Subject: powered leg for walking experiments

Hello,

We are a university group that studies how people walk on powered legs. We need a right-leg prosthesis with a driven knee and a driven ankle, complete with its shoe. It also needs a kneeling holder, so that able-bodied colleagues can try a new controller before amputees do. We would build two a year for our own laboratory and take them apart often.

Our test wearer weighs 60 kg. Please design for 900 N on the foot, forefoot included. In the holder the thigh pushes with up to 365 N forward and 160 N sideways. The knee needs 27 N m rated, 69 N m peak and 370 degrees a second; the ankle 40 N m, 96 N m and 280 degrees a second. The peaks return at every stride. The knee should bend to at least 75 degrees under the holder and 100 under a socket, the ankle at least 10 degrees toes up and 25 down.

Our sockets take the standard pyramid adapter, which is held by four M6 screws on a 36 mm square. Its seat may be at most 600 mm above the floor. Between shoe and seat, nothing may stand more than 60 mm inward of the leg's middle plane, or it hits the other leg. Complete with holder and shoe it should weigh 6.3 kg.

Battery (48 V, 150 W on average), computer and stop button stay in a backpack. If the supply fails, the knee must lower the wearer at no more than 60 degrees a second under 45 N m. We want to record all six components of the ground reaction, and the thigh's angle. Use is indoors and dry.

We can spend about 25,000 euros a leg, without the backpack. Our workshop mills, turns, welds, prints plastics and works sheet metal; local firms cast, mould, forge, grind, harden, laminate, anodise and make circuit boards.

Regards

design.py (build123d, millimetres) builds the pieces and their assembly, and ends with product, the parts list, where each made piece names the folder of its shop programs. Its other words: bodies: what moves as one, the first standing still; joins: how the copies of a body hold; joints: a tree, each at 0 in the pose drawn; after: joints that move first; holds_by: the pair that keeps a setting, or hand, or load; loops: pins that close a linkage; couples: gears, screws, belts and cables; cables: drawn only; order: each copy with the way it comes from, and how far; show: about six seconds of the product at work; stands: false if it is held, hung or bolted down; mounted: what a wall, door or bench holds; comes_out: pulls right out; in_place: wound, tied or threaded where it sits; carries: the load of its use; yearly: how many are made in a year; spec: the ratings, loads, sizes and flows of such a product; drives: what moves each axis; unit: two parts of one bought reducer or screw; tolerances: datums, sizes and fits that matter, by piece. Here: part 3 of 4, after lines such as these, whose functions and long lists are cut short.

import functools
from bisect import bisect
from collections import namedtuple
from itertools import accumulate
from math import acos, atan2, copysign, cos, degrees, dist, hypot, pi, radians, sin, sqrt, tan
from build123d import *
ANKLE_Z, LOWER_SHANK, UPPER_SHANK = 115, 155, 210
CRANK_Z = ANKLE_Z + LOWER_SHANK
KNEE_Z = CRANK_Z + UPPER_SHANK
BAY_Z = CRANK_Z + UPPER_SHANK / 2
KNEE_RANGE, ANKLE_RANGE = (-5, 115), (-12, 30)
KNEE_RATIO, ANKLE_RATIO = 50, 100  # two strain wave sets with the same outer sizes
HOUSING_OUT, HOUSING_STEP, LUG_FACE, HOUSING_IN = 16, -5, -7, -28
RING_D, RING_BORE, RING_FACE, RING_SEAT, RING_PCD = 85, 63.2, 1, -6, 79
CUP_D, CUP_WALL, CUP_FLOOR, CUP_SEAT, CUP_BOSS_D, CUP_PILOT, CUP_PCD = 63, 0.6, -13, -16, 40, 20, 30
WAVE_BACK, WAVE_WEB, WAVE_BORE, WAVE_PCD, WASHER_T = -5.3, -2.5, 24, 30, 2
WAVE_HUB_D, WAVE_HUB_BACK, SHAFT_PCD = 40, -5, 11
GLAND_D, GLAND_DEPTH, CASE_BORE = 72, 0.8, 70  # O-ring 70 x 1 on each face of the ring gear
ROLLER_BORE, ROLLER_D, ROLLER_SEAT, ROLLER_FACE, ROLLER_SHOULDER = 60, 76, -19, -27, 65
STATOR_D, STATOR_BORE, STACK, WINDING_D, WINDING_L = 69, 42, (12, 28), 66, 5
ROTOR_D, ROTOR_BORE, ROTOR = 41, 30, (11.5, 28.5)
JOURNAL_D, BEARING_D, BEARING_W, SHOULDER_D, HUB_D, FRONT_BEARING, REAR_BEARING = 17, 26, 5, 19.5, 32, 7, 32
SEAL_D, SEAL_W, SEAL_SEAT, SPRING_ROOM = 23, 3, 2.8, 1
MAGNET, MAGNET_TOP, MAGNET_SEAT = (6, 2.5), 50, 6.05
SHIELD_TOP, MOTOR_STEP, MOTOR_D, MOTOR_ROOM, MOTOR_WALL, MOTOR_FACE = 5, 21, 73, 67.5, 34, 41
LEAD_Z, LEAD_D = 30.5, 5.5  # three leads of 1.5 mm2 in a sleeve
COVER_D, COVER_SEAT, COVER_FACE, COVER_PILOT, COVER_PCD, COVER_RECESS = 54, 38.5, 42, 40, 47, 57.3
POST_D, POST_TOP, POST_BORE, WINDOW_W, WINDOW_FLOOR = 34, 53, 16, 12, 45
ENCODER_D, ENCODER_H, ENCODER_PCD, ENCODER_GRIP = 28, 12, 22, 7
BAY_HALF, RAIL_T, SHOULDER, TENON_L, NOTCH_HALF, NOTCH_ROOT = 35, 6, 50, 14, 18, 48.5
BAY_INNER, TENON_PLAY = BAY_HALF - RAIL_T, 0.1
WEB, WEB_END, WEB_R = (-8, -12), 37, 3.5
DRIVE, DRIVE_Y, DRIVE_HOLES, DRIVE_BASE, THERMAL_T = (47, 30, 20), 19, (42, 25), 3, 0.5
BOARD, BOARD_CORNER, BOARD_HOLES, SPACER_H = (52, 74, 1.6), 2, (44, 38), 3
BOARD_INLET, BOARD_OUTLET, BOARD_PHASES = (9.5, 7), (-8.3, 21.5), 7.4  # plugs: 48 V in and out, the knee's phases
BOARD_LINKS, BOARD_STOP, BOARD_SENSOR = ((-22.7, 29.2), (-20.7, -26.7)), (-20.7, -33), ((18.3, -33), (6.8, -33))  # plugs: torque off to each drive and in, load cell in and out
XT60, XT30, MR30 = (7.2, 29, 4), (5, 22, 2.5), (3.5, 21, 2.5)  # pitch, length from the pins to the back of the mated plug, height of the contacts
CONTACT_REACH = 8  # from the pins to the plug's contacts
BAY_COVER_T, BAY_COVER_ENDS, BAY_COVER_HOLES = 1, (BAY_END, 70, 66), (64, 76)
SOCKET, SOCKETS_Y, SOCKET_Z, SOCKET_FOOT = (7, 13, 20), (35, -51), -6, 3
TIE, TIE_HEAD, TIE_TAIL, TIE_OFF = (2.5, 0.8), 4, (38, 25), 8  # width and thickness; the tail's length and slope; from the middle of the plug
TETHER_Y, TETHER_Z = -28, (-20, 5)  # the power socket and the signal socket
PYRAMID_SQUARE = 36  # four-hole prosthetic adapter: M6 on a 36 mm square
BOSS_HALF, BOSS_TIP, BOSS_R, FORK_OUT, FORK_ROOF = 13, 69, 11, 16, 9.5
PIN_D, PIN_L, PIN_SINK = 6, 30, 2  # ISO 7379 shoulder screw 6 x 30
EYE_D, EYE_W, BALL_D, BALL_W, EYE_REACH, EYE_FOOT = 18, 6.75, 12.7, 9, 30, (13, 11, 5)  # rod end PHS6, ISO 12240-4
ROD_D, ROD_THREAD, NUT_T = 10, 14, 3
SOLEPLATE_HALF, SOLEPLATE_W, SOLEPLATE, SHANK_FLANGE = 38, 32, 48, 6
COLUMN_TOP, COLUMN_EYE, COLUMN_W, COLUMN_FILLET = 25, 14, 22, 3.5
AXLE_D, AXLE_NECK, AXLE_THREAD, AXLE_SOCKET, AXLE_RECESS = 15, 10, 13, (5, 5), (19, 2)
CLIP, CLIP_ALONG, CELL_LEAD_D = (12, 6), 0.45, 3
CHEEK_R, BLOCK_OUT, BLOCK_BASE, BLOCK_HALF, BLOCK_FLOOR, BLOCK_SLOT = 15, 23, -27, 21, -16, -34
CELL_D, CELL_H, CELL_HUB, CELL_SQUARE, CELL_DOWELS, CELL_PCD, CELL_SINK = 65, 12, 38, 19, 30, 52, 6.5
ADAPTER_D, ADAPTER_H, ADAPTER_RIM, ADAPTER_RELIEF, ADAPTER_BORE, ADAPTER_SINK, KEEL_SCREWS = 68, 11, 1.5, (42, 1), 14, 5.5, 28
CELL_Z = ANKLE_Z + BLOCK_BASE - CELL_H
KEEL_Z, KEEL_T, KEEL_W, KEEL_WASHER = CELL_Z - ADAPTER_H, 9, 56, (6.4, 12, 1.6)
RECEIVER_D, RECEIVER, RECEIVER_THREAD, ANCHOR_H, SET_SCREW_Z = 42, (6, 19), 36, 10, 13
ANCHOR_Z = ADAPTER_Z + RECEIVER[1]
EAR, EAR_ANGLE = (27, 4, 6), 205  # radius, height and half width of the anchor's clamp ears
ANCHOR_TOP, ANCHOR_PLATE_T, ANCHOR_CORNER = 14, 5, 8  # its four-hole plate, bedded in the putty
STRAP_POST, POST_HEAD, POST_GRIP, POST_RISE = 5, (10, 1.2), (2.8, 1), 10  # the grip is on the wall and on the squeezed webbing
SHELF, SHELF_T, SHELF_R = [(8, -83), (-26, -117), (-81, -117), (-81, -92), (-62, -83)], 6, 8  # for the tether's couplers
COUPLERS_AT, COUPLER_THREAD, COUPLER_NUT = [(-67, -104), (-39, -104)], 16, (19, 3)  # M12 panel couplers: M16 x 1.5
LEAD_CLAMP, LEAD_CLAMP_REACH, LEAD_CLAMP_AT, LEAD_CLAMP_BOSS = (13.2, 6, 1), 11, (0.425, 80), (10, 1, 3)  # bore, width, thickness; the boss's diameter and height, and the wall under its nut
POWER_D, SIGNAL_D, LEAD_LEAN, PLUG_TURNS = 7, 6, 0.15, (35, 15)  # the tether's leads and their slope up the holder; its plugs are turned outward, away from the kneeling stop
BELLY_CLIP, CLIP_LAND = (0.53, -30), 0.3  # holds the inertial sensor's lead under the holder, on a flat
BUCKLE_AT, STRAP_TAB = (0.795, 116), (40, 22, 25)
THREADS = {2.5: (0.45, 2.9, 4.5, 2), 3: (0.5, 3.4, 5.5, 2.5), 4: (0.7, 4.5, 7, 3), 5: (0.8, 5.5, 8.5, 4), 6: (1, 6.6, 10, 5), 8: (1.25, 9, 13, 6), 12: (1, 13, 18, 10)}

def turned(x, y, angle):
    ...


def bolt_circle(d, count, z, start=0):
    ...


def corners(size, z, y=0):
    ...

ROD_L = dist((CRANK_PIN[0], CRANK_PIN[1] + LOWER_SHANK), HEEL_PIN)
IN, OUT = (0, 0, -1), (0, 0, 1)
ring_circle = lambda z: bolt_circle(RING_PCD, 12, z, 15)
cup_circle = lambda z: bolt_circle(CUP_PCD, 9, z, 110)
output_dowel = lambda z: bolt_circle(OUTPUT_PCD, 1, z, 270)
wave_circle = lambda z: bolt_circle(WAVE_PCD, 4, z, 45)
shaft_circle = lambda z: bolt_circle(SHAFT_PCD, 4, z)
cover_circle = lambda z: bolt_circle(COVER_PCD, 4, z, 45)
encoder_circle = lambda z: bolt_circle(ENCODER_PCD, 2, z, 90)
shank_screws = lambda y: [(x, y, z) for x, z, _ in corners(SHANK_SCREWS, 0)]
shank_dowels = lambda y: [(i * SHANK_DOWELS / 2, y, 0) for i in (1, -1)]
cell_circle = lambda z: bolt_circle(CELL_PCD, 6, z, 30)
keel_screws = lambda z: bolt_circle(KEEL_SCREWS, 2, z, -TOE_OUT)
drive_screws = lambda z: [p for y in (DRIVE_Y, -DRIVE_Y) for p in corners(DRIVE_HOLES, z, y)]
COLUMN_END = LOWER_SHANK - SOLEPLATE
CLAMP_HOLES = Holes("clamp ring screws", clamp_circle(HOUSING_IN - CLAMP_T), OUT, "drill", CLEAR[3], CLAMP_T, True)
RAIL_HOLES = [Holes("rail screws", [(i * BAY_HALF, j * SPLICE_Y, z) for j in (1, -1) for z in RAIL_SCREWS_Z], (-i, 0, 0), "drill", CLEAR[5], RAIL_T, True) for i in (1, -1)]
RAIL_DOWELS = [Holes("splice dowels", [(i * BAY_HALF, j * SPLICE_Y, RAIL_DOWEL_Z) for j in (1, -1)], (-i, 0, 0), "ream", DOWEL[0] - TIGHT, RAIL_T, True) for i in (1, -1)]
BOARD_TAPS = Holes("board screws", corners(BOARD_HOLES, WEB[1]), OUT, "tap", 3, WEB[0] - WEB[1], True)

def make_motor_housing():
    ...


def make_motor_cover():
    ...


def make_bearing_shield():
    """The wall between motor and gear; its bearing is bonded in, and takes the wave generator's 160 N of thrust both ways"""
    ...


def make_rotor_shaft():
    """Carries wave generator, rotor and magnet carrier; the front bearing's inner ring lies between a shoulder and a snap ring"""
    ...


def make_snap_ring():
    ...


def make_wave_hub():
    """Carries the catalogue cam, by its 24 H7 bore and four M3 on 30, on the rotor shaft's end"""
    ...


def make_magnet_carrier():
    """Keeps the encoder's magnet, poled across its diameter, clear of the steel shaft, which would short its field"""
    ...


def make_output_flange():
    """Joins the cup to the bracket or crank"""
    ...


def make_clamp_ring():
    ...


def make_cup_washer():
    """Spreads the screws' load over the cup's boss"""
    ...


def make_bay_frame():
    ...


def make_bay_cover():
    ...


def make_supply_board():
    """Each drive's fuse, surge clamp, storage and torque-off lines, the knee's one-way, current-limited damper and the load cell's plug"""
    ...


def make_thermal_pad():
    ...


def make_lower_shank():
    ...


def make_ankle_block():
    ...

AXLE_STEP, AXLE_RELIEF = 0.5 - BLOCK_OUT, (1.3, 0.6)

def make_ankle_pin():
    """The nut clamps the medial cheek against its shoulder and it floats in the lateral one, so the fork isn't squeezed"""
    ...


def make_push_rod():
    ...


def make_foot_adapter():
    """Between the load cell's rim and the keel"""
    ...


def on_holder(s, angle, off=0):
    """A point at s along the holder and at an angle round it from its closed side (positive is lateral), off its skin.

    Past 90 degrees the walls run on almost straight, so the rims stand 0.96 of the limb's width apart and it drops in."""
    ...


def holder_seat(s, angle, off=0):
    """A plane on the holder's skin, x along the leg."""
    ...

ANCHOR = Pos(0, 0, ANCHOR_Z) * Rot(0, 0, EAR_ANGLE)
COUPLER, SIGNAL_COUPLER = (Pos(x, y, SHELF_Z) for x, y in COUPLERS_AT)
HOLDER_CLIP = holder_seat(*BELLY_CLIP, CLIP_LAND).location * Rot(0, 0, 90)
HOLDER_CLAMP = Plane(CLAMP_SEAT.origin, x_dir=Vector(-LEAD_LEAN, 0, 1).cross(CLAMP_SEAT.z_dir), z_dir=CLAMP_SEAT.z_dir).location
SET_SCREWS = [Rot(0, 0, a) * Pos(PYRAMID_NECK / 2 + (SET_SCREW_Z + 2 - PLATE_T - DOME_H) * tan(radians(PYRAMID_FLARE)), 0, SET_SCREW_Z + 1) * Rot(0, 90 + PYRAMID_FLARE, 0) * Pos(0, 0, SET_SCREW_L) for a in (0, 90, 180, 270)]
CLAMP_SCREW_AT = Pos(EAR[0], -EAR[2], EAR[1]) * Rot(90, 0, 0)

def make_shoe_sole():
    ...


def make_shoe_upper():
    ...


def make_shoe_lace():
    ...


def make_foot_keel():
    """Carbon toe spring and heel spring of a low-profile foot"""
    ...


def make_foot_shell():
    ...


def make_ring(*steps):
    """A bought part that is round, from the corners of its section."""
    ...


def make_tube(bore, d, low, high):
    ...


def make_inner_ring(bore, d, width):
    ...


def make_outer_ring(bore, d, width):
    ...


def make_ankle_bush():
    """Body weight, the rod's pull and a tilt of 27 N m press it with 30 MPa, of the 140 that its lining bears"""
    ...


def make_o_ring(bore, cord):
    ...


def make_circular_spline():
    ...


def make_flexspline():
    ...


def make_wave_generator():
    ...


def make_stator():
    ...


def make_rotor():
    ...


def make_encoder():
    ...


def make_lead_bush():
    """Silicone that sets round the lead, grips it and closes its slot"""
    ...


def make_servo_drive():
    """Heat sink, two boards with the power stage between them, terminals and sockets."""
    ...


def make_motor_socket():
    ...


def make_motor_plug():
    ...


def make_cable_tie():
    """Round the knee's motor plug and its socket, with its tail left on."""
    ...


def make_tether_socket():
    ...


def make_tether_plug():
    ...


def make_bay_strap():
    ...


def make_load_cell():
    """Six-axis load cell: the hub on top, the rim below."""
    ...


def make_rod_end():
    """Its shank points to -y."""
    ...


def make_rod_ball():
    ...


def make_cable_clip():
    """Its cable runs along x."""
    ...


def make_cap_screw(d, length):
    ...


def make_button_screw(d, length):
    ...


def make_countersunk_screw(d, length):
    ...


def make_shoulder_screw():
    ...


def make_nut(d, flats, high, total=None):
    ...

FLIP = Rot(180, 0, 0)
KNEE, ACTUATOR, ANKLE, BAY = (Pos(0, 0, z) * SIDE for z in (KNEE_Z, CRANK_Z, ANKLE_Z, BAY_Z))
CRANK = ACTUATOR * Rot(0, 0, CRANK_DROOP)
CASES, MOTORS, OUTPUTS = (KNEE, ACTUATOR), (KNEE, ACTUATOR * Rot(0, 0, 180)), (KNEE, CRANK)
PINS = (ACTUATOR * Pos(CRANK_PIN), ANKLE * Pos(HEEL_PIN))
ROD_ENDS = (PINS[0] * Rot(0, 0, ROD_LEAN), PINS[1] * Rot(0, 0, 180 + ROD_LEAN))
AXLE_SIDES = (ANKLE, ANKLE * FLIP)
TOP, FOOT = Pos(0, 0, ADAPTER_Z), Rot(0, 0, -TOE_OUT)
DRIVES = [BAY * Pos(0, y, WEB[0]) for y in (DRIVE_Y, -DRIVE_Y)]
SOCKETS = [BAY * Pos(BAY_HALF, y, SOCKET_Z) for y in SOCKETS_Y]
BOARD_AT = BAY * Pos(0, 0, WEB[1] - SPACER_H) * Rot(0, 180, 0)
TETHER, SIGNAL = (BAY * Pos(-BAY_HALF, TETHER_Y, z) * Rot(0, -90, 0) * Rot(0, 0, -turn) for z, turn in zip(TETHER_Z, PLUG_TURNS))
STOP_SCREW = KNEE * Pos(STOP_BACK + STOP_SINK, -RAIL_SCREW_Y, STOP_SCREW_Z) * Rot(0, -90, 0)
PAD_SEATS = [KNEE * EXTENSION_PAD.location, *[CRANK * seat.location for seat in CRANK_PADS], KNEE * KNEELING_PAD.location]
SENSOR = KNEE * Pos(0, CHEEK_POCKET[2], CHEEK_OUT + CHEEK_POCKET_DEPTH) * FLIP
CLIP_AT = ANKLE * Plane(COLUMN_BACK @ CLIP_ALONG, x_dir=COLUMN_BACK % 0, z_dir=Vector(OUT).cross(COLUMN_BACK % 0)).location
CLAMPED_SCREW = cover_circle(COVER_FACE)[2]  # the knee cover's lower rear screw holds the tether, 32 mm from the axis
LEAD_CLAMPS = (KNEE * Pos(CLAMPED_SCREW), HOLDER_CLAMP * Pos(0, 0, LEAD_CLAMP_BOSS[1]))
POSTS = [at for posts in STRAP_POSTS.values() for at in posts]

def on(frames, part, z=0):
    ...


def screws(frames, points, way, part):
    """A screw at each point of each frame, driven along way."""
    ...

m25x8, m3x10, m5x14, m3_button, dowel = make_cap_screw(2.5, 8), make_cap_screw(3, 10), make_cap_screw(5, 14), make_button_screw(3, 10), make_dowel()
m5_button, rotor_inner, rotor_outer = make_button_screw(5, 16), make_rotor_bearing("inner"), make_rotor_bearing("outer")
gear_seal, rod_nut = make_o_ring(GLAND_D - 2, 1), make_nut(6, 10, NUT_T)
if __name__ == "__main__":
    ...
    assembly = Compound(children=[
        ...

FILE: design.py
        *on([at * Pos(output_dowel(ROLLER_FACE - 4)[0]) for at in OUTPUTS], dowel),  # Dowel
        *on(OUTPUTS, make_output_flange()),  # Output flange
        *on(OUTPUTS, make_inner_ring(ROLLER_BORE, 67.9, ROLLER_SEAT - ROLLER_FACE), ROLLER_FACE),  # Output bearing inner
        *on(CASES, make_outer_ring(68, ROLLER_D, ROLLER_SEAT - ROLLER_FACE), ROLLER_FACE),  # Output bearing outer
        *on(CASES, make_clamp_ring()),  # Clamp ring
        *screws(CASES, CLAMP_HOLES.at, OUT, m3_button),  # Clamp screw
        *on(CASES, gear_seal, RING_SEAT - GLAND_DEPTH / 2),  # Gear seal
        *on(CASES, gear_seal, RING_FACE + GLAND_DEPTH / 2),  # Gear seal
        CASES[0] * make_circular_spline(),  # Circular spline-1
        CASES[1] * make_circular_spline(),  # Ankle circular spline-1
        OUTPUTS[0] * make_flexspline(),  # Flexspline-1
        OUTPUTS[1] * make_flexspline(),  # Ankle flexspline-1
        *on(OUTPUTS, make_cup_washer(), CUP_FLOOR),  # Cup washer
        *screws(OUTPUTS, cup_circle(CUP_FLOOR + WASHER_T), IN, m5x14),  # Cup screw
        MOTORS[0] * make_wave_generator(),  # Wave generator-1
        MOTORS[1] * make_wave_generator(),  # Ankle wave generator-1
        *on(MOTORS, make_wave_hub()),  # Wave generator hub
        *screws(MOTORS, wave_circle(WAVE_HUB_BACK), OUT, make_countersunk_screw(3, 6)),  # Cam screw
        *screws(MOTORS, shaft_circle(WAVE_HUB_BACK), OUT, m3x10),  # Wave generator screw
        *on(MOTORS, make_bearing_shield()),  # Bearing shield
        *on(MOTORS, make_ring((JOURNAL_D, 0), (SEAL_D, 0, 0.3), (SEAL_D, SEAL_W), (21, SEAL_W), (21, 1), (JOURNAL_D, 1)), SEAL_SEAT),  # Lip seal
        *on(MOTORS, rotor_inner, FRONT_BEARING),  # Rotor bearing inner
        *on(MOTORS, rotor_inner, REAR_BEARING),  # Rotor bearing inner
        *on(MOTORS, rotor_outer, FRONT_BEARING),  # Rotor bearing outer
        *on(MOTORS, rotor_outer, REAR_BEARING),  # Rotor bearing outer
        *on(MOTORS, make_rotor_shaft()),  # Rotor shaft
        *on(MOTORS, make_snap_ring(), FRONT_BEARING),  # Snap ring
        MOTORS[0] * Pos(0, 0, ROTOR[0]) * make_rotor(),  # Rotor-1
        MOTORS[1] * Pos(0, 0, ROTOR[0]) * make_rotor(),  # Ankle rotor-1
        *on(MOTORS, make_magnet_carrier()),  # Magnet carrier
        *on(MOTORS, make_outer_ring(0, *MAGNET), MAGNET_TOP - MAGNET[1]),  # Encoder magnet
        MOTORS[0] * make_stator(),  # Stator-1
        MOTORS[1] * make_stator(),  # Ankle stator-1
        *on(MOTORS, make_motor_housing()),  # Motor housing
        *on(MOTORS, make_lead_bush()),  # Lead bush
        *screws(MOTORS, ring_circle(MOTOR_STEP), IN, make_cap_screw(3, 35)),  # Ring screw
        *on(MOTORS, make_tube(21, 25.5, 0, SPRING_ROOM + 0.2), REAR_BEARING + BEARING_W),  # Wave spring
        *on(MOTORS, make_motor_cover()),  # Motor cover
        *on(MOTORS, make_o_ring(COVER_D, 2), COVER_SEAT + 1),  # Cover seal
        *screws(MOTORS[:1], [Vector(p) + (0, 0, LEAD_CLAMP[2] * (p == CLAMPED_SCREW)) for p in cover_circle(COVER_FACE)], IN, m25x8),  # Cover screw
        *screws(MOTORS[1:], cover_circle(COVER_FACE), IN, m25x8),  # Cover screw
        *on(MOTORS, make_encoder()),  # Encoder
        *screws(MOTORS, encoder_circle(POST_TOP + ENCODER_GRIP), IN, make_cap_screw(2.5, 12)),  # Encoder screw
        BAY * make_bay_frame(),  # Bay frame-1
        *[screw for holes in RAIL_HOLES for screw in screws([BAY], holes.at, holes.way, m5_button)],  # Rail screw
        *on(DRIVES, make_thermal_pad()),  # Thermal pad
        *on(DRIVES, make_servo_drive(), THERMAL_T),  # Servo drive
        *screws([BAY], drive_screws(WEB[0] + THERMAL_T + DRIVE_BASE), IN, m25x8),  # Drive screw
        *on([BAY * Pos(p) for p in BOARD_TAPS.at], make_tube(3.2, 6, -SPACER_H, 0)),  # Board spacer
        BOARD_AT * make_supply_board(),  # Supply board-1
        *screws([BOARD_AT], corners(BOARD_HOLES, BOARD[2]), IN, make_button_screw(3, 8)),  # Board screw
        BAY * Pos(0, 0, HOUSING_IN - BAY_COVER_T) * make_bay_cover(),  # Bay cover-1
        *screws([BAY], corners(BAY_COVER_HOLES, HOUSING_IN - BAY_COVER_T), OUT, make_button_screw(3, 8)),  # Bay cover screw
        *on(SOCKETS, make_motor_socket()),  # Motor socket
        *screws(SOCKETS, [(5, 0, 0)], (-1, 0, 0), m3x10),  # Socket screw
        *on([at * Pos(0, SOCKET[1], 0) for at in SOCKETS], make_motor_plug()),  # Motor plug
        *on([SOCKETS[0] * Pos(0, 0, i * TIE_OFF) for i in (1, -1)], make_cable_tie()),  # Cable tie
        TETHER * make_tether_socket(),  # Tether socket-1
        TETHER * make_tether_plug(),  # Tether plug-1
        SIGNAL * make_tether_socket(),  # Signal socket-1
        SIGNAL * make_tether_plug(),  # Signal plug-1
        Pos(0, 0, BAY_Z - 3) * make_bay_strap(),  # Bay strap-1
        ANKLE * make_lower_shank(),  # Lower shank-1
        *on([CLIP_AT, HOLDER_CLIP], make_cable_clip()),  # Cable clip
        *screws([ANKLE], shank_screws(COLUMN_END - SHANK_FLANGE), (0, 1, 0), m5x14),  # Shank screw
        *screws([ANKLE], shank_dowels(COLUMN_END - 5), (0, -1, 0), dowel),  # Dowel
        ANKLE * make_ankle_block(),  # Ankle block-1
        ANKLE * make_ankle_pin(),  # Ankle pin-1
        *on(AXLE_SIDES, make_ankle_bush(), COLUMN_W / 2),  # Ankle bush
        AXLE_SIDES[1] * Pos(0, 0, BLOCK_OUT) * make_tube(8.4, 16, 0, 1.6),  # Ankle washer-1
        AXLE_SIDES[1] * Pos(0, 0, BLOCK_OUT + 1.6) * make_nut(8, 13, 6.8, 9.2),  # Ankle nut-1
        ROD_ENDS[0] * Pos(0, -ROD_L / 2, 0) * Rot(90, 0, 0) * make_push_rod(),  # Push rod-1
        *on(ROD_ENDS, make_rod_end()),  # Rod end
        *on(PINS, make_rod_ball()),  # Rod end ball
        *on([at * Pos(0, -EYE_REACH, 0) * Rot(90, 0, 0) for at in ROD_ENDS], rod_nut),  # Rod nut
        *on(PINS, make_shoulder_screw(), FORK_OUT - PIN_SINK),  # Rod pin
        PINS[1] * FLIP * Pos(0, 0, FORK_OUT) * make_tube(5.3, 10, 0, 1),  # Heel washer-1
        PINS[1] * FLIP * Pos(0, 0, FORK_OUT + 1) * make_nut(5, 8, 4.7, 6.2),  # Heel nut-1
        Pos(0, 0, CELL_Z) * make_load_cell(),  # Load cell-1
        *screws([Pos(0, 0, CELL_Z)], corners((CELL_SQUARE,) * 2, CELL_SINK), OUT, make_cap_screw(6, 12)),  # Hub screw
        *on([Pos(p) for p in bolt_circle(CELL_DOWELS, 2, CELL_Z + CELL_H - 4)], dowel),  # Dowel
        *[pin for holes in RAIL_DOWELS for pin in screws([BAY], holes.at, -Vector(holes.way), dowel)],  # Dowel
        Pos(0, 0, KEEL_Z) * make_foot_adapter(),  # Foot adapter-1
        *screws([Pos(0, 0, KEEL_Z)], cell_circle(ADAPTER_SINK), OUT, m5x14),  # Rim screw
        FOOT * make_foot_keel(),  # Foot keel-1
        FOOT * make_foot_shell(),  # Foot shell-1
        *on([Pos(p) for p in keel_screws(KEEL_Z - KEEL_T)], make_tube(*KEEL_WASHER[:2], 0, KEEL_WASHER[2]), -KEEL_WASHER[2]),  # Keel washer
        *screws([Pos()], keel_screws(KEEL_Z - KEEL_T - KEEL_WASHER[2]), OUT, make_cap_screw(6, 20)),  # Keel screw
        FOOT * make_shoe_sole(),  # Shoe sole-1
        FOOT * make_shoe_upper(),  # Shoe upper-1
        FOOT * make_shoe_lace(),  # Shoe lace-1
    ])

# ================================================================ the product
LATERAL, MEDIAL, ABOVE, BELOW, AHEAD, BEHIND = [0, -1, 0], [0, 1, 0], [0, 0, 1], [0, 0, -1], [1, 0, 0], [-1, 0, 0]
# Copies of each piece in one actuator: the knee's come first, then the ankle's
FIXED = {"Output bearing outer": 1, "Clamp ring": 1, "Clamp screw": 12, "Circular spline": 1, "Bearing shield": 1, "Lip seal": 1, "Stator": 1, "Motor housing": 1, "Lead bush": 1, "Ring screw": 12,
         "Wave spring": 1, "Motor cover": 1, "Cover seal": 1, "Cover screw": 4, "Encoder": 1, "Encoder screw": 2}
DRIVEN = {"Output flange": 1, "Output bearing inner": 1, "Flexspline": 1, "Cup washer": 1, "Cup screw": 9, "Output screw": 9, "Dowel": 1}
SPINNING = {"Rotor shaft": 1, "Snap ring": 1, "Rotor": 1, "Magnet carrier": 1, "Encoder magnet": 1, "Wave generator": 1, "Wave generator hub": 1, "Cam screw": 4, "Wave generator screw": 4}
# The ankle's gear and motor have the knee's sizes, with another ratio and another winding
ANKLE_OWN = {name: [f"Ankle {name.lower()}-1"] for name in ("Circular spline", "Flexspline", "Wave generator", "Stator", "Rotor")}
OUTPUT_OF, HOUSING_OF = {1: "Knee bracket-1", 2: "Crank-1"}, {1: "Knee housing-1", 2: "Ankle housing-1"}


def copies(name, first, last):
    return [f"{name}-{k}" for k in range(first, last + 1)]


PADS_OF, SPLICE_DOWELS = {1: ["Stop pad-1", "Flexion pad-1"], 2: copies("Stop pad", 2, 3)}, {1: ["Dowel-7", "Dowel-9"], 2: ["Dowel-8", "Dowel-10"]}


def of(n, *names):
    """The copies of these pieces in actuator n."""
    count, own = {**FIXED, **DRIVEN, **SPINNING}, ANKLE_OWN if n == 2 else {}
    return [copy for name in names for copy in own.get(name) or copies(name, count[name] * (n - 1) + 1, count[name] * n)]


def put(what, way=None, travel=40):
    return {"put": what if isinstance(what, list) else [what], **({"from": list(way), "travel": travel} if way else {})}


def pointing(frame, way=OUT):
    return list((frame * Pos(way)).position - frame.position)


def actuator_joins(n):
    pairs = [("Stator", "Motor housing", "glue"), ("Rotor", "Rotor shaft", "glue"), ("Magnet carrier", "Rotor shaft", "glue"), ("Encoder magnet", "Magnet carrier", "glue"),
             ("Snap ring", "Rotor shaft", "snap"), ("Lip seal", "Bearing shield", "press"), ("Lead bush", "Motor housing", "glue"),
             ("Dowel", "Output flange", "press"), ("Cover seal", "Motor cover", "press")]
    return [[*of(n, a, b), how] for a, b, how in pairs] + [[pad, OUTPUT_OF[n], "glue"] for pad in PADS_OF[n]] + [
        *[[pin, host, "press"] for pin in SPLICE_DOWELS[n] for host in (HOUSING_OF[n], "Bay frame-1")],
        [f"Rotor bearing inner-{n}", f"Rotor shaft-{n}", "press"], [f"Rotor bearing inner-{n + 2}", f"Rotor shaft-{n}", "press"], [f"Rotor bearing outer-{n}", f"Bearing shield-{n}", "glue"]]


def actuator_steps(n):
    bearing = lambda k: [f"Rotor bearing inner-{k}", f"Rotor bearing outer-{k}"]
    pads = [AHEAD, BEHIND] if n == 1 else [pointing(at) for at in PAD_SEATS[1:3]]
    return [
        {"group": f"output {n}", "steps": [put(f"Output flange-{n}"), put(of(n, "Output bearing inner", "Output bearing outer"), MEDIAL, 20), put(f"Dowel-{n}", MEDIAL, 15)]},
        {"group": f"shield {n}", "steps": [put(f"Bearing shield-{n}"), put(f"Lip seal-{n}", LATERAL, 15)]},
        {"group": f"cam {n}", "steps": [put(of(n, "Wave generator")), put(f"Wave generator hub-{n}", MEDIAL, 10), put(of(n, "Cam screw"), MEDIAL, 10)]},
        # Both bearings are pressed on by their inner rings, and the front one gets its snap ring; the shield then slides over it, and is bonded. The cam is dialled true to 0.02 within its pilots' play
        {"group": f"rotor {n}", "steps": [put(f"Rotor shaft-{n}"), put(of(n, "Rotor"), MEDIAL), put(bearing(n), MEDIAL, 20), put(f"Snap ring-{n}", MEDIAL, 15), put(bearing(n + 2), LATERAL, 25), put(f"Magnet carrier-{n}", LATERAL, 10),
                                          put(f"Encoder magnet-{n}", LATERAL, 10), put(f"@shield {n}", MEDIAL, 20),
                                          put(f"Gear seal-{n + 2}", MEDIAL, 10), put(f"@cam {n}", MEDIAL, 10), put(of(n, "Wave generator screw"), MEDIAL, 15)]},
        {"group": f"motor {n}", "steps": [put(f"Motor housing-{n}"), put(of(n, "Stator"), MEDIAL), {"put": [f"Lead bush-{n}"], "in_place": "poured"}]},
        {"group": f"lever {n}", "steps": [put(OUTPUT_OF[n]), *[put(pad, way, 15) for pad, way in zip(PADS_OF[n], pads)]]},
        # The ring screws are tightened crosswise while the rotor is turned slowly, so that the ring gear settles on the wave generator within its play
        {"group": f"actuator {n}", "steps": [
            put(HOUSING_OF[n]), put(f"@output {n}", MEDIAL, 25), put(f"Clamp ring-{n}", MEDIAL, 15), put(of(n, "Clamp screw"), MEDIAL, 15),
            put(f"Gear seal-{n}", LATERAL), put(of(n, "Circular spline"), LATERAL), put(of(n, "Flexspline"), LATERAL), put(f"Cup washer-{n}", LATERAL), put(of(n, "Cup screw"), LATERAL, 50),
            put(f"@rotor {n}", LATERAL), put(f"@motor {n}", LATERAL, 55), put(of(n, "Ring screw"), LATERAL, 60), put(f"Wave spring-{n}", LATERAL, 20), put(f"Motor cover-{n}", LATERAL, 25),
            put([screw for screw in of(n, "Cover screw") if screw != "Cover screw-3"], LATERAL, 25), put(f"Cover seal-{n}", LATERAL, 20), put(f"Encoder-{n}", LATERAL, 10), put(of(n, "Encoder screw"), LATERAL, 20),
            put(f"@lever {n}", MEDIAL, 100), put(of(n, "Output screw"), MEDIAL, 30)]}]


def through(body, *points):
    return [[body, list(p)] for p in points]


def end(body, point, way):
    return [[body, list(point), list(way)]]


def cable(d, finish, *runs):
    return {"d": d, "finish": finish, "through": [point for run in runs for point in run]}


def plug_top(socket_z):
    return end("shank", (SOCKET_X, -SOCKET_Z, socket_z + 1.5 * SOCKET[1]), BELOW)


def board_plug(kind, x, y, way):
    return [point for reach in (CONTACT_REACH, kind[1]) for point in end("shank", (-x, BOARD_FACE + kind[2], BAY_Z + y + way * reach), (0, 0, way))]


def header(spot, way):
    return end("shank", (-spot[0], PLUG_TOP, BAY_Z + spot[1]), way)


def clamped(k, across, out):
    """A lead's place in the knee's clamp (0) or the holder's (1), from the middle of its loop."""
    bore, _, thick = LEAD_CLAMP
    return end(("shank", "holder")[k], (LEAD_CLAMPS[k] * Pos(across - LEAD_CLAMP_REACH, 0, thick + bore / 2 + out)).position, pointing(LEAD_CLAMPS[k], (0, 1, 0)))


def tether_lead(d, plug, side, lower, bow, upper, coupler):
    """The two leads fill the clamps side by side."""
    out = side * (LEAD_CLAMP[0] - d - 0.1) / 2
    return cable(d, BLACK, end("shank", (plug * Pos(0, 16, 11)).position, pointing(plug, (0, 1, 0))), through("shank", *lower), clamped(0, 0, out),
                 through("thigh", bow), clamped(1, 0, out), through("holder", upper), coupler_foot(coupler))


def coupler_foot(coupler):
    return end("holder", (coupler * Pos(0, 0, -16)).position, ABOVE)


def coil(centre, radii, tilt, y, turns, start):
    """Spare cable wound over the drives: it starts at an angle, and moves inward turn by turn."""
    count = round(8 * abs(turns))
    spot = lambda f: turned(*[(r - 10 * f) * g(radians(start + 360 * turns * f)) for r, g in zip(radii, (cos, sin))], tilt)
    return through("shank", *[(centre[0] + spot(k / count)[0], y[0] + (y[1] - y[0]) * k / count, centre[1] + spot(k / count)[1]) for k in range(count + 1)])


def made(name, material, finish, **more):
    return {name: {"folder": name.lower().replace(" ", "_"), "material": material, "finish": finish, **more}}


def bought(name, what, finish=None, material=None, grams=None, **more):
    return {name: {"bought": what, **{k: v for k, v in dict(finish=finish, material=material, grams=grams).items() if v}, **more}}


def drawing(seat, rounds, faces=()):
    """The tolerances of a piece that lies on a seat; its first round feature is the second datum."""
    features = [{"at": [d / 2, 0, z], "size": band, "ra": 1.6, **({"position": zone[0]} if zone else {})} for d, z, band, *zone in rounds] + [{"at": list(at), "place": place} for at, place in faces]
    return {"general": "ISO 2768-mK", "datums": [list(seat), features[0]["at"]], "features": features}


def thread(d, start, stop, male=False, pitch=None):
    return {"male": male, "d": d, "pitch": pitch or THREADS[d][0], "from": list(start), "to": list(stop)}


ALLOY, BRIGHT, STEEL, BLACK, RED = "aluminium 7075-T6", "aluminium", "alloy steel 42CrMo4", "black rubber", "#d8353c plastic"
GEAR, ANKLE_GEAR = (f"strain wave reducer, flat component set size 25, {ratio}:1 (CSD-25-{ratio}-2A)" for ratio in (KNEE_RATIO, ANKLE_RATIO))
MOTOR, ANKLE_MOTOR = (f"frameless brushless motor kit 70 x 16, 48 V, 1.25 N m rated, 4 N m peak, {rpm} rpm" for rpm in (3600, 5400))
CAM_THREADS = [thread(3, p, (*p[:2], RING_FACE)) for p in wave_circle(WAVE_WEB)]
ROLLERS, ROD_END, POST = "crossed-roller bearing 60 x 76 x 8, sealed (RA6008UU)", "rod end bearing PHS6, female M6, 6 x 18 x 9", "binding post M4 with its screw, 5 mm barrel, 10 mm heads"
POWER, LINES = "M12 L-coded {}, 63 V, four pins of 16 A, two to a pole", "M12 A-coded {}, 17 pins, shielded"
FOOT_UNIT, SHOE, WEBBING = "low-profile prosthetic foot, carbon keel in a foam shell", "trainer shoe, right", "turn-back hook-and-loop webbing strap"
LOCKED, DRY = " with thread lock", ("Sensor screw", "Socket screw", "Holder screw", "Lead clamp screw")  # thread lock would craze the plastic that these and the encoders' screws clamp
KNEE_DRIVE, ANKLE_DRIVE, DRIVE_FACE, BOARD_FACE = BAY_Z + DRIVE_Y, BAY_Z - DRIVE_Y, -WEB[0] - THERMAL_T - DRIVE[2], -WEB[1] + SPACER_H + BOARD[2]
SOCKET_X, (UPPER_SOCKET, LOWER_SOCKET) = BAY_HALF + SOCKET_FOOT + SOCKET[0] / 2, (BAY_Z + y for y in SOCKETS_Y)
HOLDER_TURNS, STOP_TURNS, STOP_TRAVEL = 360 * ANCHOR_H / 1.5, 360 * 27, 350  # the kneeling stop is taken right away, beyond the holder's sweep
PLUG_TOP = BOARD_FACE + 8.5
INLET, LINES_IN = (end("shank", (-BAY_INNER, -z, BAY_Z + TETHER_Y), BEHIND) for z in TETHER_Z)

product = {
    "name": "Powered knee-ankle prosthesis",
    "yearly": 2,
    "pieces": {
        **made("Holder", "PETG", "gloss black paint"), **made("Knee bracket", ALLOY, "dark grey anodised aluminium"), **made("Knee housing", ALLOY, BRIGHT), **made("Ankle housing", ALLOY, BRIGHT),
        **made("Crank", ALLOY, BRIGHT), **made("Stop pad", "TPU", BLACK), **made("Flexion pad", "TPU", BLACK), **made("Output flange", ALLOY, BRIGHT), **made("Clamp ring", ALLOY, BRIGHT), **made("Cup washer", "spring steel", "steel"),
        **made("Bearing shield", ALLOY, BRIGHT), **made("Rotor shaft", STEEL, "steel"), **made("Motor housing", ALLOY, BRIGHT), **made("Motor cover", ALLOY, BRIGHT), **made("Bay frame", ALLOY, BRIGHT),
        **made("Bay cover", "aluminium 5052-H32", "#161616 anodised aluminium"), **made("Supply board", "FR4", "green"), **made("Lower shank", ALLOY, BRIGHT), **made("Ankle block", ALLOY, BRIGHT),
        **made("Ankle pin", "stainless steel 420", "stainless steel", threads=[thread(8, (0, 0, AXLE_STEP - 2), (0, 0, AXLE_STEP - AXLE_THREAD), True)]),
        **made("Kneeling stop", ALLOY, BRIGHT), **made("Wave generator hub", ALLOY, BRIGHT),
        **made("Push rod", STEEL, "#6b6866 steel"), **made("Magnet carrier", ALLOY, BRIGHT), **made("Foot adapter", ALLOY, "anodised aluminium"),
        **made("Spreader", ALLOY, BRIGHT),
        **bought("Thigh strap", WEBBING + " 38 x 570", "#3c3c3e fabric", "fabric", 22), **bought("Calf strap", WEBBING + " 38 x 430", "#dcdad4 fabric", "fabric", 17),
        **bought("Ankle strap", WEBBING + " 25 x 420", "#dcdad4 fabric", "fabric", 11), **bought("Strap tab", "self-adhesive hook pad", "#a8a49c fabric", "fabric", 2),
        **bought("Strap post", POST, "nickel", "brass", threads=[thread(4, (0, 0, 0.3 - POST_GRIP[0]), (0, 0, POST_GRIP[1]))]), **bought("Strap screw", POST, "nickel", "brass", threads=[thread(4, (0, 0, 0), (0, 0, -3.5), True)]),
        **bought("Lead clamp", "cable clamp (P-clip) 13 mm, plastic-coated steel", "black plastic", "steel", 2),
        **bought("Coupler nut", "panel nut M16 x 1.5", "nickel", "brass", 3, threads=[thread(COUPLER_THREAD, (0, 0, 0), (0, 0, COUPLER_NUT[1]), pitch=1.5)]),
        **bought("Holder sleeve", "spacer sleeve 10 x 6.4 x 9", "aluminium", "aluminium"), **bought("Holder washer", "large washer ISO 7093 M6", "zinc steel", "steel"),
        **bought("Liner", "self-adhesive EVA foam padding 6 mm, trimmed to fit", "#2a2a2c foam", "foam", 12),
        **bought("Bay strap", "hook-and-loop cable tie band 25 mm", "black fabric", "webbing", 8, flexible=True), **bought("Putty", "filled epoxy resin putty", "#68625a matt plastic", "epoxy resin", 130),
        **bought("Anchor", "four-hole socket adapter, rotatable, M36 x 1.5 with clamp", "titanium", "titanium", 55,
                 threads=[thread(RECEIVER_THREAD, (0, 0, 0), (0, 0, ANCHOR_H), pitch=1.5), thread(5, (EAR[0], 0.5, EAR[1]), (EAR[0], EAR[2], EAR[1])),
                          *[thread(6, p, (*p[:2], ANCHOR_TOP - ANCHOR_PLATE_T)) for p in corners((PYRAMID_SQUARE,) * 2, ANCHOR_TOP)]]),
        **bought("Receiver", "pyramid receiver, rotatable, M36 x 1.5", "titanium", "titanium", 65, threads=[thread(RECEIVER_THREAD, (0, 0, RECEIVER[1]), (0, 0, RECEIVER[1] + ANCHOR_H - 1), True, 1.5),
                                                                                                          *[thread(8, (at * Pos(0, 0, 3)).position, (at * Pos(0, 0, -8)).position) for at in SET_SCREWS]]),
        **bought("Pyramid", "four-hole pyramid adapter", "titanium", "titanium", 55),
        **bought("Stator", MOTOR, "copper", "steel", 265), **bought("Rotor", MOTOR, "steel", "steel", 75),
        **bought("Circular spline", GEAR, "steel", "steel", 120), **bought("Flexspline", GEAR, "steel", "steel", 38),
        **bought("Wave generator", GEAR, "steel", "steel", 82, threads=CAM_THREADS),
        **bought("Ankle stator", ANKLE_MOTOR, "copper", "steel", 265), **bought("Ankle rotor", ANKLE_MOTOR, "steel", "steel", 75),
        **bought("Ankle circular spline", ANKLE_GEAR, "steel", "steel", 120), **bought("Ankle flexspline", ANKLE_GEAR, "steel", "steel", 38),
        **bought("Ankle wave generator", ANKLE_GEAR, "steel", "steel", 82, threads=CAM_THREADS),
        **bought("Output bearing inner", ROLLERS, "steel", "steel", 42), **bought("Output bearing outer", ROLLERS, "steel", "steel", 48),

        **bought("Rotor bearing inner", "BEARING 6803"), **bought("Rotor bearing outer", "BEARING 6803"), **bought("Snap ring", "circlip without lugs, snap ring SW 17 for shafts", "blackened steel", "spring steel", 1, flexible=True),
        **bought("Ankle bush", "flanged plain bush ISO 3547, 15 x 17 x 9, bronze-backed PTFE", "bronze", "phosphor bronze", 5),
        **bought("Rod end", ROD_END, "steel", "steel", 20, threads=[thread(6, (0, -EYE_REACH, 0), (0, ROD_THREAD - EYE_REACH, 0))]), **bought("Rod end ball", ROD_END, "steel", "steel", 5),
        **bought("Rod pin", "shoulder screw ISO 7379 6 x 30, M5" + LOCKED, "blackened steel", "steel", 11, threads=[thread(5, (0, 0, -PIN_L), (0, 0, -PIN_L - 9.5), True)]),
        **bought("Lip seal", "shaft lip seal 17 x 23 x 3", BLACK, "rubber NBR", 1), **bought("Gear seal", "ORING 70x1", BLACK, "rubber NBR"), **bought("Cover seal", "ORING 54x2", BLACK, "rubber NBR"),
        **bought("Wave spring", "bearing preload wave spring 25.5 x 21, free height 2", "steel", "spring steel", 1, flexible=True), **bought("Lead bush", "neutral-cure silicone sealant", BLACK, "silicone", 1),
        **bought("Cable clip", "self-adhesive cable clip 12 x 12 for a 3 mm cable", "black plastic", "PA6"), **bought("Cable tie", "cable tie 2.5 x 100", "black plastic", "PA6", flexible=True),
        # The encoders count the rotors' turns without a supply, so each joint knows its angle at power-up; they are zeroed once, on the stops
        **bought("Encoder", "magnetic on-axis absolute encoder, multi-turn (Wiegand, no battery), 14 + 16 bit, BiSS-C, 5 V, in a 28 mm cap", "black plastic", "PA6", 18), **bought("Encoder magnet", "MAGNET 6x2.5"),
        **bought("Servo drive", "miniature servo drive 50 A 100 V, EtherCAT, safe torque off (Elmo Gold Solo Twitter)", "#33382f plastic", "aluminium", 42),
        **bought("Thermal pad", "thermal pad 47 x 30 x 0.5, 3 W/mK", "grey rubber", "silicone", 2), **bought("Board spacer", "spacer sleeve 6 x 3.2 x 3", "aluminium", "aluminium"),
        **bought("Motor socket", "keyed 3-way motor socket 30 A", "#86b6e0 plastic", "PA6", 5), **bought("Motor plug", "keyed 3-way motor plug 30 A", RED, "PA6", 5),
        **{name: entry for lead, kind in (("Tether", POWER), ("Signal", LINES)) for name, entry in {
            **bought(f"{lead} socket", kind.format("panel socket"), "nickel", "brass", 8, threads=[thread(12, (0, 0, 0), (0, 0, -RAIL_T), True)]),
            **bought(f"{lead} plug", kind.format("angled plug"), "black plastic", "PA6", 14),
            **bought(f"{lead} coupler", kind.format("panel coupler, M16 x 1.5"), "nickel", "brass", 20, threads=[thread(COUPLER_THREAD, (0, 0, 0), (0, 0, SHELF_T + 7), True, 1.5)])}.items()},
        **bought("Inertial sensor", "inertial sensor (IMU), 5 V, CAN", "#d0d2d2 plastic", "ABS", 10),
        **bought("Load cell", "six-axis load cell 65 x 12, 5 kN, 200 N m, CAN", "stainless steel", "stainless steel", 190, threads=[thread(5, p, (*p[:2], CELL_H - 1)) for p in cell_circle(0)]),
        **bought("Foot keel", FOOT_UNIT, "black plastic", "carbon fibre laminate", 230), **bought("Foot shell", FOOT_UNIT, "#d2a08a foam", "foam", 170),
        **bought("Shoe sole", SHOE, "#4a4846 rubber", "foam", 240), **bought("Shoe upper", SHOE, "#2e2d2f fabric", "fabric", 130), **bought("Shoe lace", SHOE, "#141414 fabric", "fabric", 6),
        # Headed screws are class 10.9: the cup's nine, at 9 kN each, carry 180 N m by friction
        **{name: {"bought": size + LOCKED * (name not in DRY), "finish": "zinc steel"} for size, names in {
            "ISO4762 M2.5x8": ["Sensor screw", "Cover screw", "Drive screw"], "ISO4762 M3x10": ["Wave generator screw", "Socket screw"], "ISO4762 M3x35": ["Ring screw"], "ISO4762 M5x12": ["Anchor screw"],
            "ISO4762 M5x14": ["Output screw", "Cup screw", "Shank screw", "Rim screw"], "ISO4762 M6x12": ["Hub screw"], "ISO4762 M6x25": ["Stop screw"], "ISO7380 M3x8": ["Board screw", "Bay cover screw", "Lead clamp screw"],
            "ISO7380 M3x10": ["Clamp screw"], "ISO7380 M5x16": ["Rail screw"], "ISO7380 M6x20": ["Holder screw"], "ISO10642 M3x6": ["Cam screw"], "ISO10642 M6x14": ["Pyramid screw"], "ISO4026 M8x12": ["Set screw"]}.items() for name in names},
        **{name: {"bought": size, "finish": "zinc steel"} for name, size in {"Rod nut": "ISO4035 M6", "Ankle nut": "ISO7040 M8", "Ankle washer": "ISO7089 M8", "Heel nut": "ISO7040 M5",
                                                                             "Heel washer": "ISO7089 M5", "Lead clamp nut": "ISO4032 M3"}.items()},
        # Against the carbon keel: stainless screws, and an anodised adapter
        **bought("Keel screw", "ISO4762 M6x20 stainless A4-80" + LOCKED, "stainless steel"), **bought("Keel washer", "ISO7089 M6 stainless A4", "stainless steel"),
        **bought("Dowel", "ISO2338 4x10", "steel"), **bought("Encoder screw", "ISO4762 M2.5x12", "blackened steel")},
    "bodies": {
        "holder": ["Holder-1", "Liner-1", "Thigh strap-1", "Calf strap-1", "Ankle strap-1", *copies("Strap post", 1, 6), *copies("Strap screw", 1, 6), "Strap tab-1", "Tether coupler-1", "Signal coupler-1",
                   *copies("Coupler nut", 1, 2), "Lead clamp-2", "Lead clamp screw-1", "Lead clamp nut-1", "Cable clip-2", "Spreader-1",
                   *[copy for name in ("Holder sleeve", "Holder washer", "Holder screw") for copy in copies(name, 1, 4)], "Putty-1", "Anchor-1", "Anchor screw-1"],
        "thigh": ["Receiver-1", *copies("Set screw", 1, 4), "Pyramid-1", *copies("Pyramid screw", 1, 4), "Knee bracket-1", "Inertial sensor-1", *copies("Sensor screw", 1, 2), *of(1, *DRIVEN), *PADS_OF[1]],
        "shank": [*HOUSING_OF.values(), *of(1, *FIXED), *of(2, *FIXED), *copies("Gear seal", 1, 4), *copies("Rotor bearing outer", 1, 4), "Bay frame-1", *copies("Rail screw", 1, 8),
                  *[copy for name in ("Thermal pad", "Servo drive", "Motor socket", "Socket screw", "Motor plug", "Cable tie", "Ankle bush") for copy in copies(name, 1, 2)], *copies("Drive screw", 1, 8),
                  *[copy for name in ("Board spacer", "Board screw", "Bay cover screw", "Shank screw") for copy in copies(name, 1, 4)], "Supply board-1", "Bay cover-1", "Tether socket-1", "Tether plug-1",
                  "Signal socket-1", "Signal plug-1", "Bay strap-1", "Lead clamp-1", "Cable clip-1", "Lower shank-1", *copies("Dowel", 3, 4), *copies("Dowel", 7, 10)],
        "kneeling stop": ["Kneeling stop-1", "Stop pad-4"],
        "stop screw": ["Stop screw-1"],
        "knee rotor": [*of(1, *SPINNING), "Rotor bearing inner-1", "Rotor bearing inner-3"],
        "ankle rotor": [*of(2, *SPINNING), "Rotor bearing inner-2", "Rotor bearing inner-4"],
        "crank": ["Crank-1", *of(2, *DRIVEN), *PADS_OF[2], "Rod pin-1", "Rod end ball-1"],
        "rod": ["Push rod-1", *copies("Rod end", 1, 2), *copies("Rod nut", 1, 2)],
        "foot": ["Ankle block-1", "Ankle pin-1", "Ankle washer-1", "Ankle nut-1", "Rod pin-2", "Rod end ball-2", "Heel washer-1", "Heel nut-1", "Load cell-1", *copies("Hub screw", 1, 4),
                 *copies("Dowel", 5, 6), "Foot adapter-1", *copies("Rim screw", 1, 6), "Foot keel-1", "Foot shell-1", *copies("Keel washer", 1, 2), *copies("Keel screw", 1, 2),
                 "Shoe sole-1", "Shoe upper-1", "Shoe lace-1"]},
    "joins": [*actuator_joins(1), *actuator_joins(2), *[[copy, "Holder-1", "glue"] for copy in ("Strap tab-1", "Putty-1", "Liner-1", "Cable clip-2")], ["Anchor-1", "Putty-1", "glue"],
              *[[f"{lead} plug-1", f"{lead} socket-1", "press"] for lead in ("Tether", "Signal")],
              ["Bay strap-1", "Bay cover-1", "tie"], *[[copy, "Motor socket-1", "tie"] for copy in copies("Cable tie", 1, 2)], ["Cable clip-1", "Lower shank-1", "glue"], ["Stop pad-4", "Kneeling stop-1", "glue"],
              *[[f"Motor plug-{n}", f"Motor socket-{n}", "press"] for n in (1, 2)], *[[f"Ankle bush-{n}", "Lower shank-1", "press"] for n in (1, 2)],
              *[[copy, "Lower shank-1", "press"] for copy in copies("Dowel", 3, 4)], *[[copy, "Ankle block-1", "press"] for copy in copies("Dowel", 5, 6)]],
    "joints": [
        {"name": "alignment", "type": "screw", "on": "holder", "moves": "thigh", "at": [0, 0, ANCHOR_Z], "axis": BELOW, "pitch": 1.5, "range": [0, HOLDER_TURNS], "comes_out": True, "holds_by": ["Anchor-1", "Receiver-1"]},
        # Under the kneeling holder the knee ends on the kneeling stop; the rest of its range is for a socket, and is free once holder and stop are unscrewed and taken off
        {"name": "knee", "type": "hinge", "on": "thigh", "moves": "shank", "at": [0, 0, KNEE_Z], "axis": MEDIAL, "range": KNEE_RANGE, "after": {"alignment": HOLDER_TURNS, "stop screw": STOP_TURNS, "kneeling stop": STOP_TRAVEL}},
        {"name": "stop screw", "type": "screw", "on": "shank", "moves": "stop screw", "at": list(STOP_SCREW.position), "axis": BEHIND, "pitch": THREADS[6][0], "range": [0, STOP_TURNS], "comes_out": True},
        {"name": "kneeling stop", "type": "slide", "on": "shank", "moves": "kneeling stop", "at": list(STOP_SCREW.position), "axis": BEHIND, "range": [0, STOP_TRAVEL], "comes_out": True,
         "after": {"stop screw": STOP_TURNS}, "holds_by": ["Kneeling stop-1", "Bay frame-1"]},
        {"name": "knee rotor", "type": "hinge", "on": "shank", "moves": "knee rotor", "at": [0, 0, KNEE_Z], "axis": LATERAL},
        {"name": "ankle", "type": "hinge", "on": "shank", "moves": "foot", "at": [0, 0, ANKLE_Z], "axis": MEDIAL, "range": ANKLE_RANGE},
        {"name": "crank", "type": "hinge", "on": "shank", "moves": "crank", "at": [0, 0, CRANK_Z], "axis": MEDIAL},
        {"name": "ankle rotor", "type": "hinge", "on": "shank", "moves": "ankle rotor", "at": [0, 0, CRANK_Z], "axis": MEDIAL},
        # Both ends of the rod are ball joints, which work as hinges in the leg's plane
        {"name": "rod", "type": "hinge", "on": "crank", "moves": "rod", "at": list(PINS[0].position), "axis": MEDIAL}],
    "loops": [{"between": ["rod", "foot"], "at": list(PINS[1].position), "axis": MEDIAL}],
    "couples": [{"follows": f"{joint} rotor", "drive": output, "ratio": -ratio, "between": of(n, "Wave generator", "Flexspline"), "unit": True}
                for n, joint, output, ratio in ((1, "knee", "knee", KNEE_RATIO), (2, "ankle", "crank", ANKLE_RATIO))],
    # The knee's gear is rated 27 N m, 69 repeated and 127 momentary; the ankle's 47 N m, 110 repeated and 152 momentary, to 5,600 rpm.
    # Both peaks hold stride after stride, the ankle's from toes right up to 26 degrees down. Each drive caps its current at its joint's peak and its gear's repeated torque,
    # and what the forefoot asks beyond that goes through the rod into the crank's pad, past the gear.
    # The knee's drive keeps to KNEELING, and opens the rest of the range only when a link in a socket's own signal lead tells it so; both drives slow down over the last 10 degrees of a range
    "drives": [{"joint": "knee", "by": of(1, "Stator", "Rotor"), "rated": 27, "peak": 69, "speed": 370, "brake": False},
               {"joint": "ankle", "by": of(2, "Stator", "Rotor"), "rated": 40, "peak": 96, "speed": 280, "brake": False}],
    # Rails, all from the backpack through the tether (battery, computer and hand-held stop button are off the leg):
    #   48 V, 32 A, 40 A peak: tether socket > board J1 (XT60) > a 25 A fuse for each drive > J2 (knee) and J3 (ankle); leads of 2.5 mm2 in and 1.5 mm2 out
    #     The battery takes the braking energy back; cut off from it, a drive stops regenerating at 60 V, below the board's 64 V clamps
    #   5 V, 0.1 A, two torque-off lines that the stop button opens: signal socket > board J4 > J5 and J6 > both drives
    #   5 V, 4 mA, "ready": knee drive's output > board J5. It rises 2 ms before the drive's bridge comes on, and falls with any trip, and under 38 V
    #   5 V, 0.3 A, with CAN: signal socket > board J7 > J8 > load cell, and signal coupler > inertial sensor
    # Each drive feeds its motor (18 A at the knee's 69 N m, 22 A at most at the ankle's 96) through a front socket and plug, and reads its encoder through a coiled lead.
    # The knee's phases also reach board J9 and its damper, which comes on 11 ms after the knee's 48 V, "ready" or either torque-off line is lost, and needs no supply.
    # It brakes bending only, with 12 A and 76 N m at most: under 45 N m the knee sinks at 38 degrees a second, and in swing it straightens freely.
    # The fieldbus runs signal socket > knee drive > ankle drive. There are no friction brakes and no fan.
    "cables": [
        # The tether's two leads pass under the bay's strap and round the outside of the knee, clear of bridge, pads and kneeling stop. Clamped 32 mm from the knee's axis and on the holder,
        # they bend between the two clamps only, and a tug on the tether ends at the holder's shelf
        tether_lead(POWER_D, TETHER, -1, [(-46, -3, 380), (-45, -18, 398), (-42, -36, 416), (-33, -45, 438)], (-15, -58, 540), (-64, -85, 700), COUPLER),
        tether_lead(SIGNAL_D, SIGNAL, 1, [(-46, -15, 382), (-46, -27, 398), (-43, -44, 413), (-34, -52, 437)], (-15, -65, 540), (-59, -91, 700), SIGNAL_COUPLER),
        cable(3, BLACK, end("thigh", (SENSOR * Pos(0, -7.5, 6.5)).position, ABOVE), through("thigh", (-12, 56, 556)), through("holder", (-45, 58, 577)),
              end("holder", (HOLDER_CLIP * Pos(0, 0, CLIP[1] / 2)).position, on_holder(BELLY_CLIP[0], BELLY_CLIP[1] + 0.5) - on_holder(*BELLY_CLIP)),
              through("holder", *[on_holder(s, angle, 3) for s, angle in ((0.53, 0), (0.52, 30), (0.49, 55))]), clamped(1, 5, 0.6), through("holder", (-54, -87, 700)), coupler_foot(SIGNAL_COUPLER)),
        # The load cell's lead passes through the heel lever close to the ankle's axis, with its slack below the clip
        cable(CELL_LEAD_D, BLACK, end("foot", (-CELL_D / 2, 0, CELL_Z + 3), BEHIND), end("foot", (-43.5, 0, 90), ABOVE), end("foot", (-35, 0, 101), (1, 0, 0.35)), through("foot", (-26, 0, 111)), through("shank", (-21.5, 3, 136)),
              end("shank", (CLIP_AT * Pos(0, 0, CLIP[1] / 2)).position, pointing(CLIP_AT, (1, 0, 0))), through("shank", (-26, -6, 186), (-24, -20, 210), (-26, -26.5, 234), *[(x, -26.5, CRANK_Z + z) for x, z, _ in bolt_circle(MOTOR_D + 5.5, 12, 0)[7:4:-1]], (-11, -23, 317)),
              end("shank", (-3, -4, 322), MEDIAL), through("shank", (-3, 18, 327)), header(BOARD_SENSOR[1], ABOVE)),
        cable(LEAD_D, RED, end("shank", (0, -LEAD_Z, KNEE_Z - WINDING_D / 2), BELOW), end("shank", (0, -LEAD_Z, 441), BELOW), end("shank", (18, -30, 423), AHEAD), through("shank", (52, -30, 427), (70, -19, 441)),
              end("shank", (58, -1, 453), (-0.85, 0.5, 0)), plug_top(UPPER_SOCKET)),
        cable(LEAD_D, RED, end("shank", (0, -LEAD_Z, CRANK_Z + WINDING_D / 2), ABOVE), end("shank", (0, -LEAD_Z, 309), ABOVE), end("shank", (16, -32, 324), AHEAD), end("shank", (SOCKET_X, -23, 342), (0.1, 0.1, 1)),
              end("shank", (SOCKET_X, -8, 357), MEDIAL), plug_top(LOWER_SOCKET)),
        *[cable(2, RED, end("shank", (SOCKET_X, -SOCKET_Z + 5 * k, UPPER_SOCKET - SOCKET[1] / 2), BELOW), through("shank", (40, -9, 391 - 2.5 * k), (32, -22, 393 - 2.5 * k)),
                end("shank", (12, DRIVE_FACE, KNEE_DRIVE - 5 * k), MEDIAL)) for k in (-1, 0, 1)],
        *[cable(2, RED, end("shank", (SOCKET_X, -SOCKET_Z + 5 * k, LOWER_SOCKET - SOCKET[1] / 2), BELOW), through("shank", (41, -9, 306 - 2.5 * k), (37, -21 - 2 * k, 320), (27, -24 - 2 * k, 344 + 3 * k)),
                end("shank", (12, DRIVE_FACE, ANKLE_DRIVE + 5 * k), MEDIAL)) for k in (-1, 0, 1)],
        cable(4.5, BLACK, end("shank", (0, -59, KNEE_Z - ENCODER_D / 2), BELOW), through("shank", (2, -50, 440)), coil((-2, 384), (31, 50), 22, (-34, -26), -3.5, 30),
              end("shank", (-12, DRIVE_FACE + 1, KNEE_DRIVE - 7), (0.35, 0.6, 0.7))),
        cable(4.5, BLACK, end("shank", (0, -59, CRANK_Z + ENCODER_D / 2), ABOVE), through("shank", (8, -50, 312)), coil((-10, 365), (39, 43), 0, (-38.5, -28), 3.45, -30),
              end("shank", (-12, DRIVE_FACE + 1, ANKLE_DRIVE + 7), (0.65, 0.6, -0.5))),
        *[cable(2.4, finish, board_plug(XT30, -x, way * BOARD_OUTLET[1], way), through("shank", (x, 6, BAY_Z + way * 53)), end("shank", (to, -9.5, BAY_Z + way * 32), (0, 0, -way)))
          for way in (1, -1) for finish, x, to in ((RED if way < 0 else BLACK, XT30[0] / 2 - BOARD_OUTLET[0], 14), (BLACK if way < 0 else RED, -XT30[0] / 2 - BOARD_OUTLET[0], 10))],
        *[cable(2, RED, board_plug(MR30, BOARD_PHASES - k * MR30[0], BOARD_OUTLET[1], 1), through("shank", (2.5 * k - 5, 6, 428), (2.5 * k, -12, 421), (8 + 2 * k, -22, 407 - 3 * k)),
                end("shank", (12, DRIVE_FACE, KNEE_DRIVE - 5 * k), MEDIAL)) for k in (-1, 0, 1)],
        *[cable(2, BLACK, header(link, BEHIND), through("shank", (4, 25, BAY_Z + way * 36), (0, 19, BAY_Z + way * 48), (-10, 3, BAY_Z + way * 47)),
                end("shank", (-12, -9.5, BAY_Z + way * 30), (0, 0, -way))) for link, way in zip(BOARD_LINKS, (1, -1))],
        *[cable(3, finish, board_plug(XT60, BOARD_INLET[0] - side * XT60[0] / 2, BOARD_INLET[1], -1), through("shank", (-20, 20, 344.5)), INLET) for finish, side in ((RED, 1), (BLACK, -1))],
        cable(2, BLACK, header(BOARD_STOP, BEHIND), through("shank", (5, 23, 334), (-8, 8, 330), (-19, -3, 338)), LINES_IN),
        cable(2, BLACK, header(BOARD_SENSOR[0], BELOW), through("shank", (-21, 26.5, 352), (-12, 21, 333), (-11, 6, 331), (-20, -3, 339)), LINES_IN),
        cable(2.5, BLACK, end("shank", (-12, DRIVE_FACE + 1, KNEE_DRIVE + 7), LATERAL), through("shank", (-21, -17, 392), (-22, -10, 362)), LINES_IN),
        cable(2.5, BLACK, end("shank", (-1, DRIVE_FACE + 1, KNEE_DRIVE - 9), LATERAL), end("shank", (-1, DRIVE_FACE - 9, BAY_Z), BELOW), end("shank", (-1, DRIVE_FACE + 1, ANKLE_DRIVE + 9), MEDIAL))],
    "order": [
        *actuator_steps(1), *actuator_steps(2),
        {"group": "bay", "steps": [
            put("Bay frame-1"), put(copies("Thermal pad", 1, 2), LATERAL), put(copies("Servo drive", 1, 2), LATERAL), put(copies("Drive screw", 1, 8), LATERAL), put(copies("Board spacer", 1, 4), MEDIAL),
            put("Supply board-1", MEDIAL), put(copies("Board screw", 1, 4), MEDIAL), put(["Tether socket-1", "Signal socket-1"], BEHIND, 15)]},
        {"group": "foot", "steps": [
            put("Ankle block-1"), put(copies("Dowel", 5, 6), BELOW, 15), put("Load cell-1", BELOW, 15), put(copies("Hub screw", 1, 4), BELOW, 25), put("Foot adapter-1", BELOW, 15), put(copies("Rim screw", 1, 6), BELOW, 25),
            put(["Foot keel-1", "Foot shell-1"], BELOW), put(copies("Keel washer", 1, 2), BELOW, 60), put(copies("Keel screw", 1, 2), BELOW, 60)]},
        {"group": "rod", "steps": [put("Push rod-1"), *[put(names, pointing(ROD_ENDS[n - 1], (0, 1, 0)), 25) for n in (1, 2) for names in (f"Rod nut-{n}", [f"Rod end-{n}", f"Rod end ball-{n}"])]]},
        {"group": "stop", "steps": [put("Kneeling stop-1"), put("Stop pad-4", ABOVE, 10)]},
        {"group": "column", "steps": [put("Lower shank-1"), put(copies("Dowel", 3, 4), ABOVE, 15), put("Ankle bush-1", LATERAL, 15), put("Ankle bush-2", MEDIAL, 15), put("Cable clip-1", BEHIND, 10)]},
        {"group": "holder", "steps": [
            put("Holder-1"), put("Spreader-1", BELOW, 15), put("Anchor-1", BELOW, 15), *[put(copies(name, 1, 4), ABOVE, 30) for name in ("Holder sleeve", "Holder washer", "Holder screw")],
            put("Anchor screw-1", pointing(ANCHOR * CLAMP_SCREW_AT), 20), {"put": ["Putty-1"], "in_place": "poured"}, put("Liner-1", (-0.4, 0, 0.9), 15),
            *[put(f"Strap post-{k + 1}", pointing(at), 10) for k, at in enumerate(POSTS)], *[{"put": [copy], "in_place": "tied"} for copy in ("Thigh strap-1", "Calf strap-1", "Ankle strap-1")],
            *[put(f"Strap screw-{k + 1}", pointing(at, IN), 10) for k, at in enumerate(POSTS)], put("Strap tab-1", pointing(holder_seat(*BUCKLE_AT).location), 10),
            put(["Tether coupler-1", "Signal coupler-1"], BELOW, 20), put(copies("Coupler nut", 1, 2), ABOVE, 10), put("Lead clamp nut-1", pointing(HOLDER_CLAMP, IN), 10),
            *[put(copy, pointing(HOLDER_CLAMP), 10) for copy in ("Lead clamp-2", "Lead clamp screw-1")], put("Cable clip-2", pointing(HOLDER_CLIP), 10), put("Receiver-1", BELOW, 20)]},
        put("@bay"), put("@actuator 1", ABOVE, 30), put("@actuator 2", BELOW, 30), put(copies("Rail screw", 1, 4), AHEAD, 25), put(copies("Rail screw", 5, 8), BEHIND, 25),
        put(copies("Dowel", 7, 8), AHEAD, 15), put(copies("Dowel", 9, 10), BEHIND, 15), put("@stop", BEHIND, 15), put("Stop screw-1", BEHIND, 35),
        put("@column", BELOW, 15), put(copies("Shank screw", 1, 4), BELOW, 20), put("@foot", BELOW, 60),
        put("Ankle pin-1", LATERAL, 70), put("Ankle washer-1", MEDIAL, 15), put("Ankle nut-1", MEDIAL, 15),
        put("@rod", pointing(CRANK, BEHIND), 30), put(copies("Rod pin", 1, 2), LATERAL, 45), put("Heel washer-1", MEDIAL, 15), put("Heel nut-1", MEDIAL, 15),
        put(copies("Motor socket", 1, 2), AHEAD, 10), put(copies("Socket screw", 1, 2), AHEAD, 20), put(copies("Motor plug", 1, 2), ABOVE, 8), {"put": copies("Cable tie", 1, 2), "in_place": "tied"},
        put("Bay cover-1", MEDIAL, 3), put(copies("Bay cover screw", 1, 4), MEDIAL, 15),
        put(["Tether plug-1", "Signal plug-1"], BEHIND, 15), put("Lead clamp-1", LATERAL, 30), put("Cover screw-3", LATERAL, 25), {"put": ["Bay strap-1"], "in_place": "wound"},
        put("Inertial sensor-1", MEDIAL, 10), put(copies("Sensor screw", 1, 2), MEDIAL, 15), put("Pyramid-1", ABOVE, 10), put(copies("Pyramid screw", 1, 4), ABOVE, 20), put("@holder", ABOVE, 25),
        *[put(f"Set screw-{k + 1}", pointing(at), 15) for k, at in enumerate(SET_SCREWS)], {"put": ["Shoe sole-1", "Shoe upper-1", "Shoe lace-1"], "in_place": "tied"}],
    "show": [{"move": {"knee": knee, "ankle": ankle}, "seconds": seconds} for knee, ankle, seconds in 2 * [(15, -6, 0.5), (5, -11, 0.5), (45, 22, 0.7), (68, 0, 0.5), (0, 0, 0.8)]],
    "carries": [{"on": ["Foot keel-1"], "newtons": 900, "way": ABOVE}],
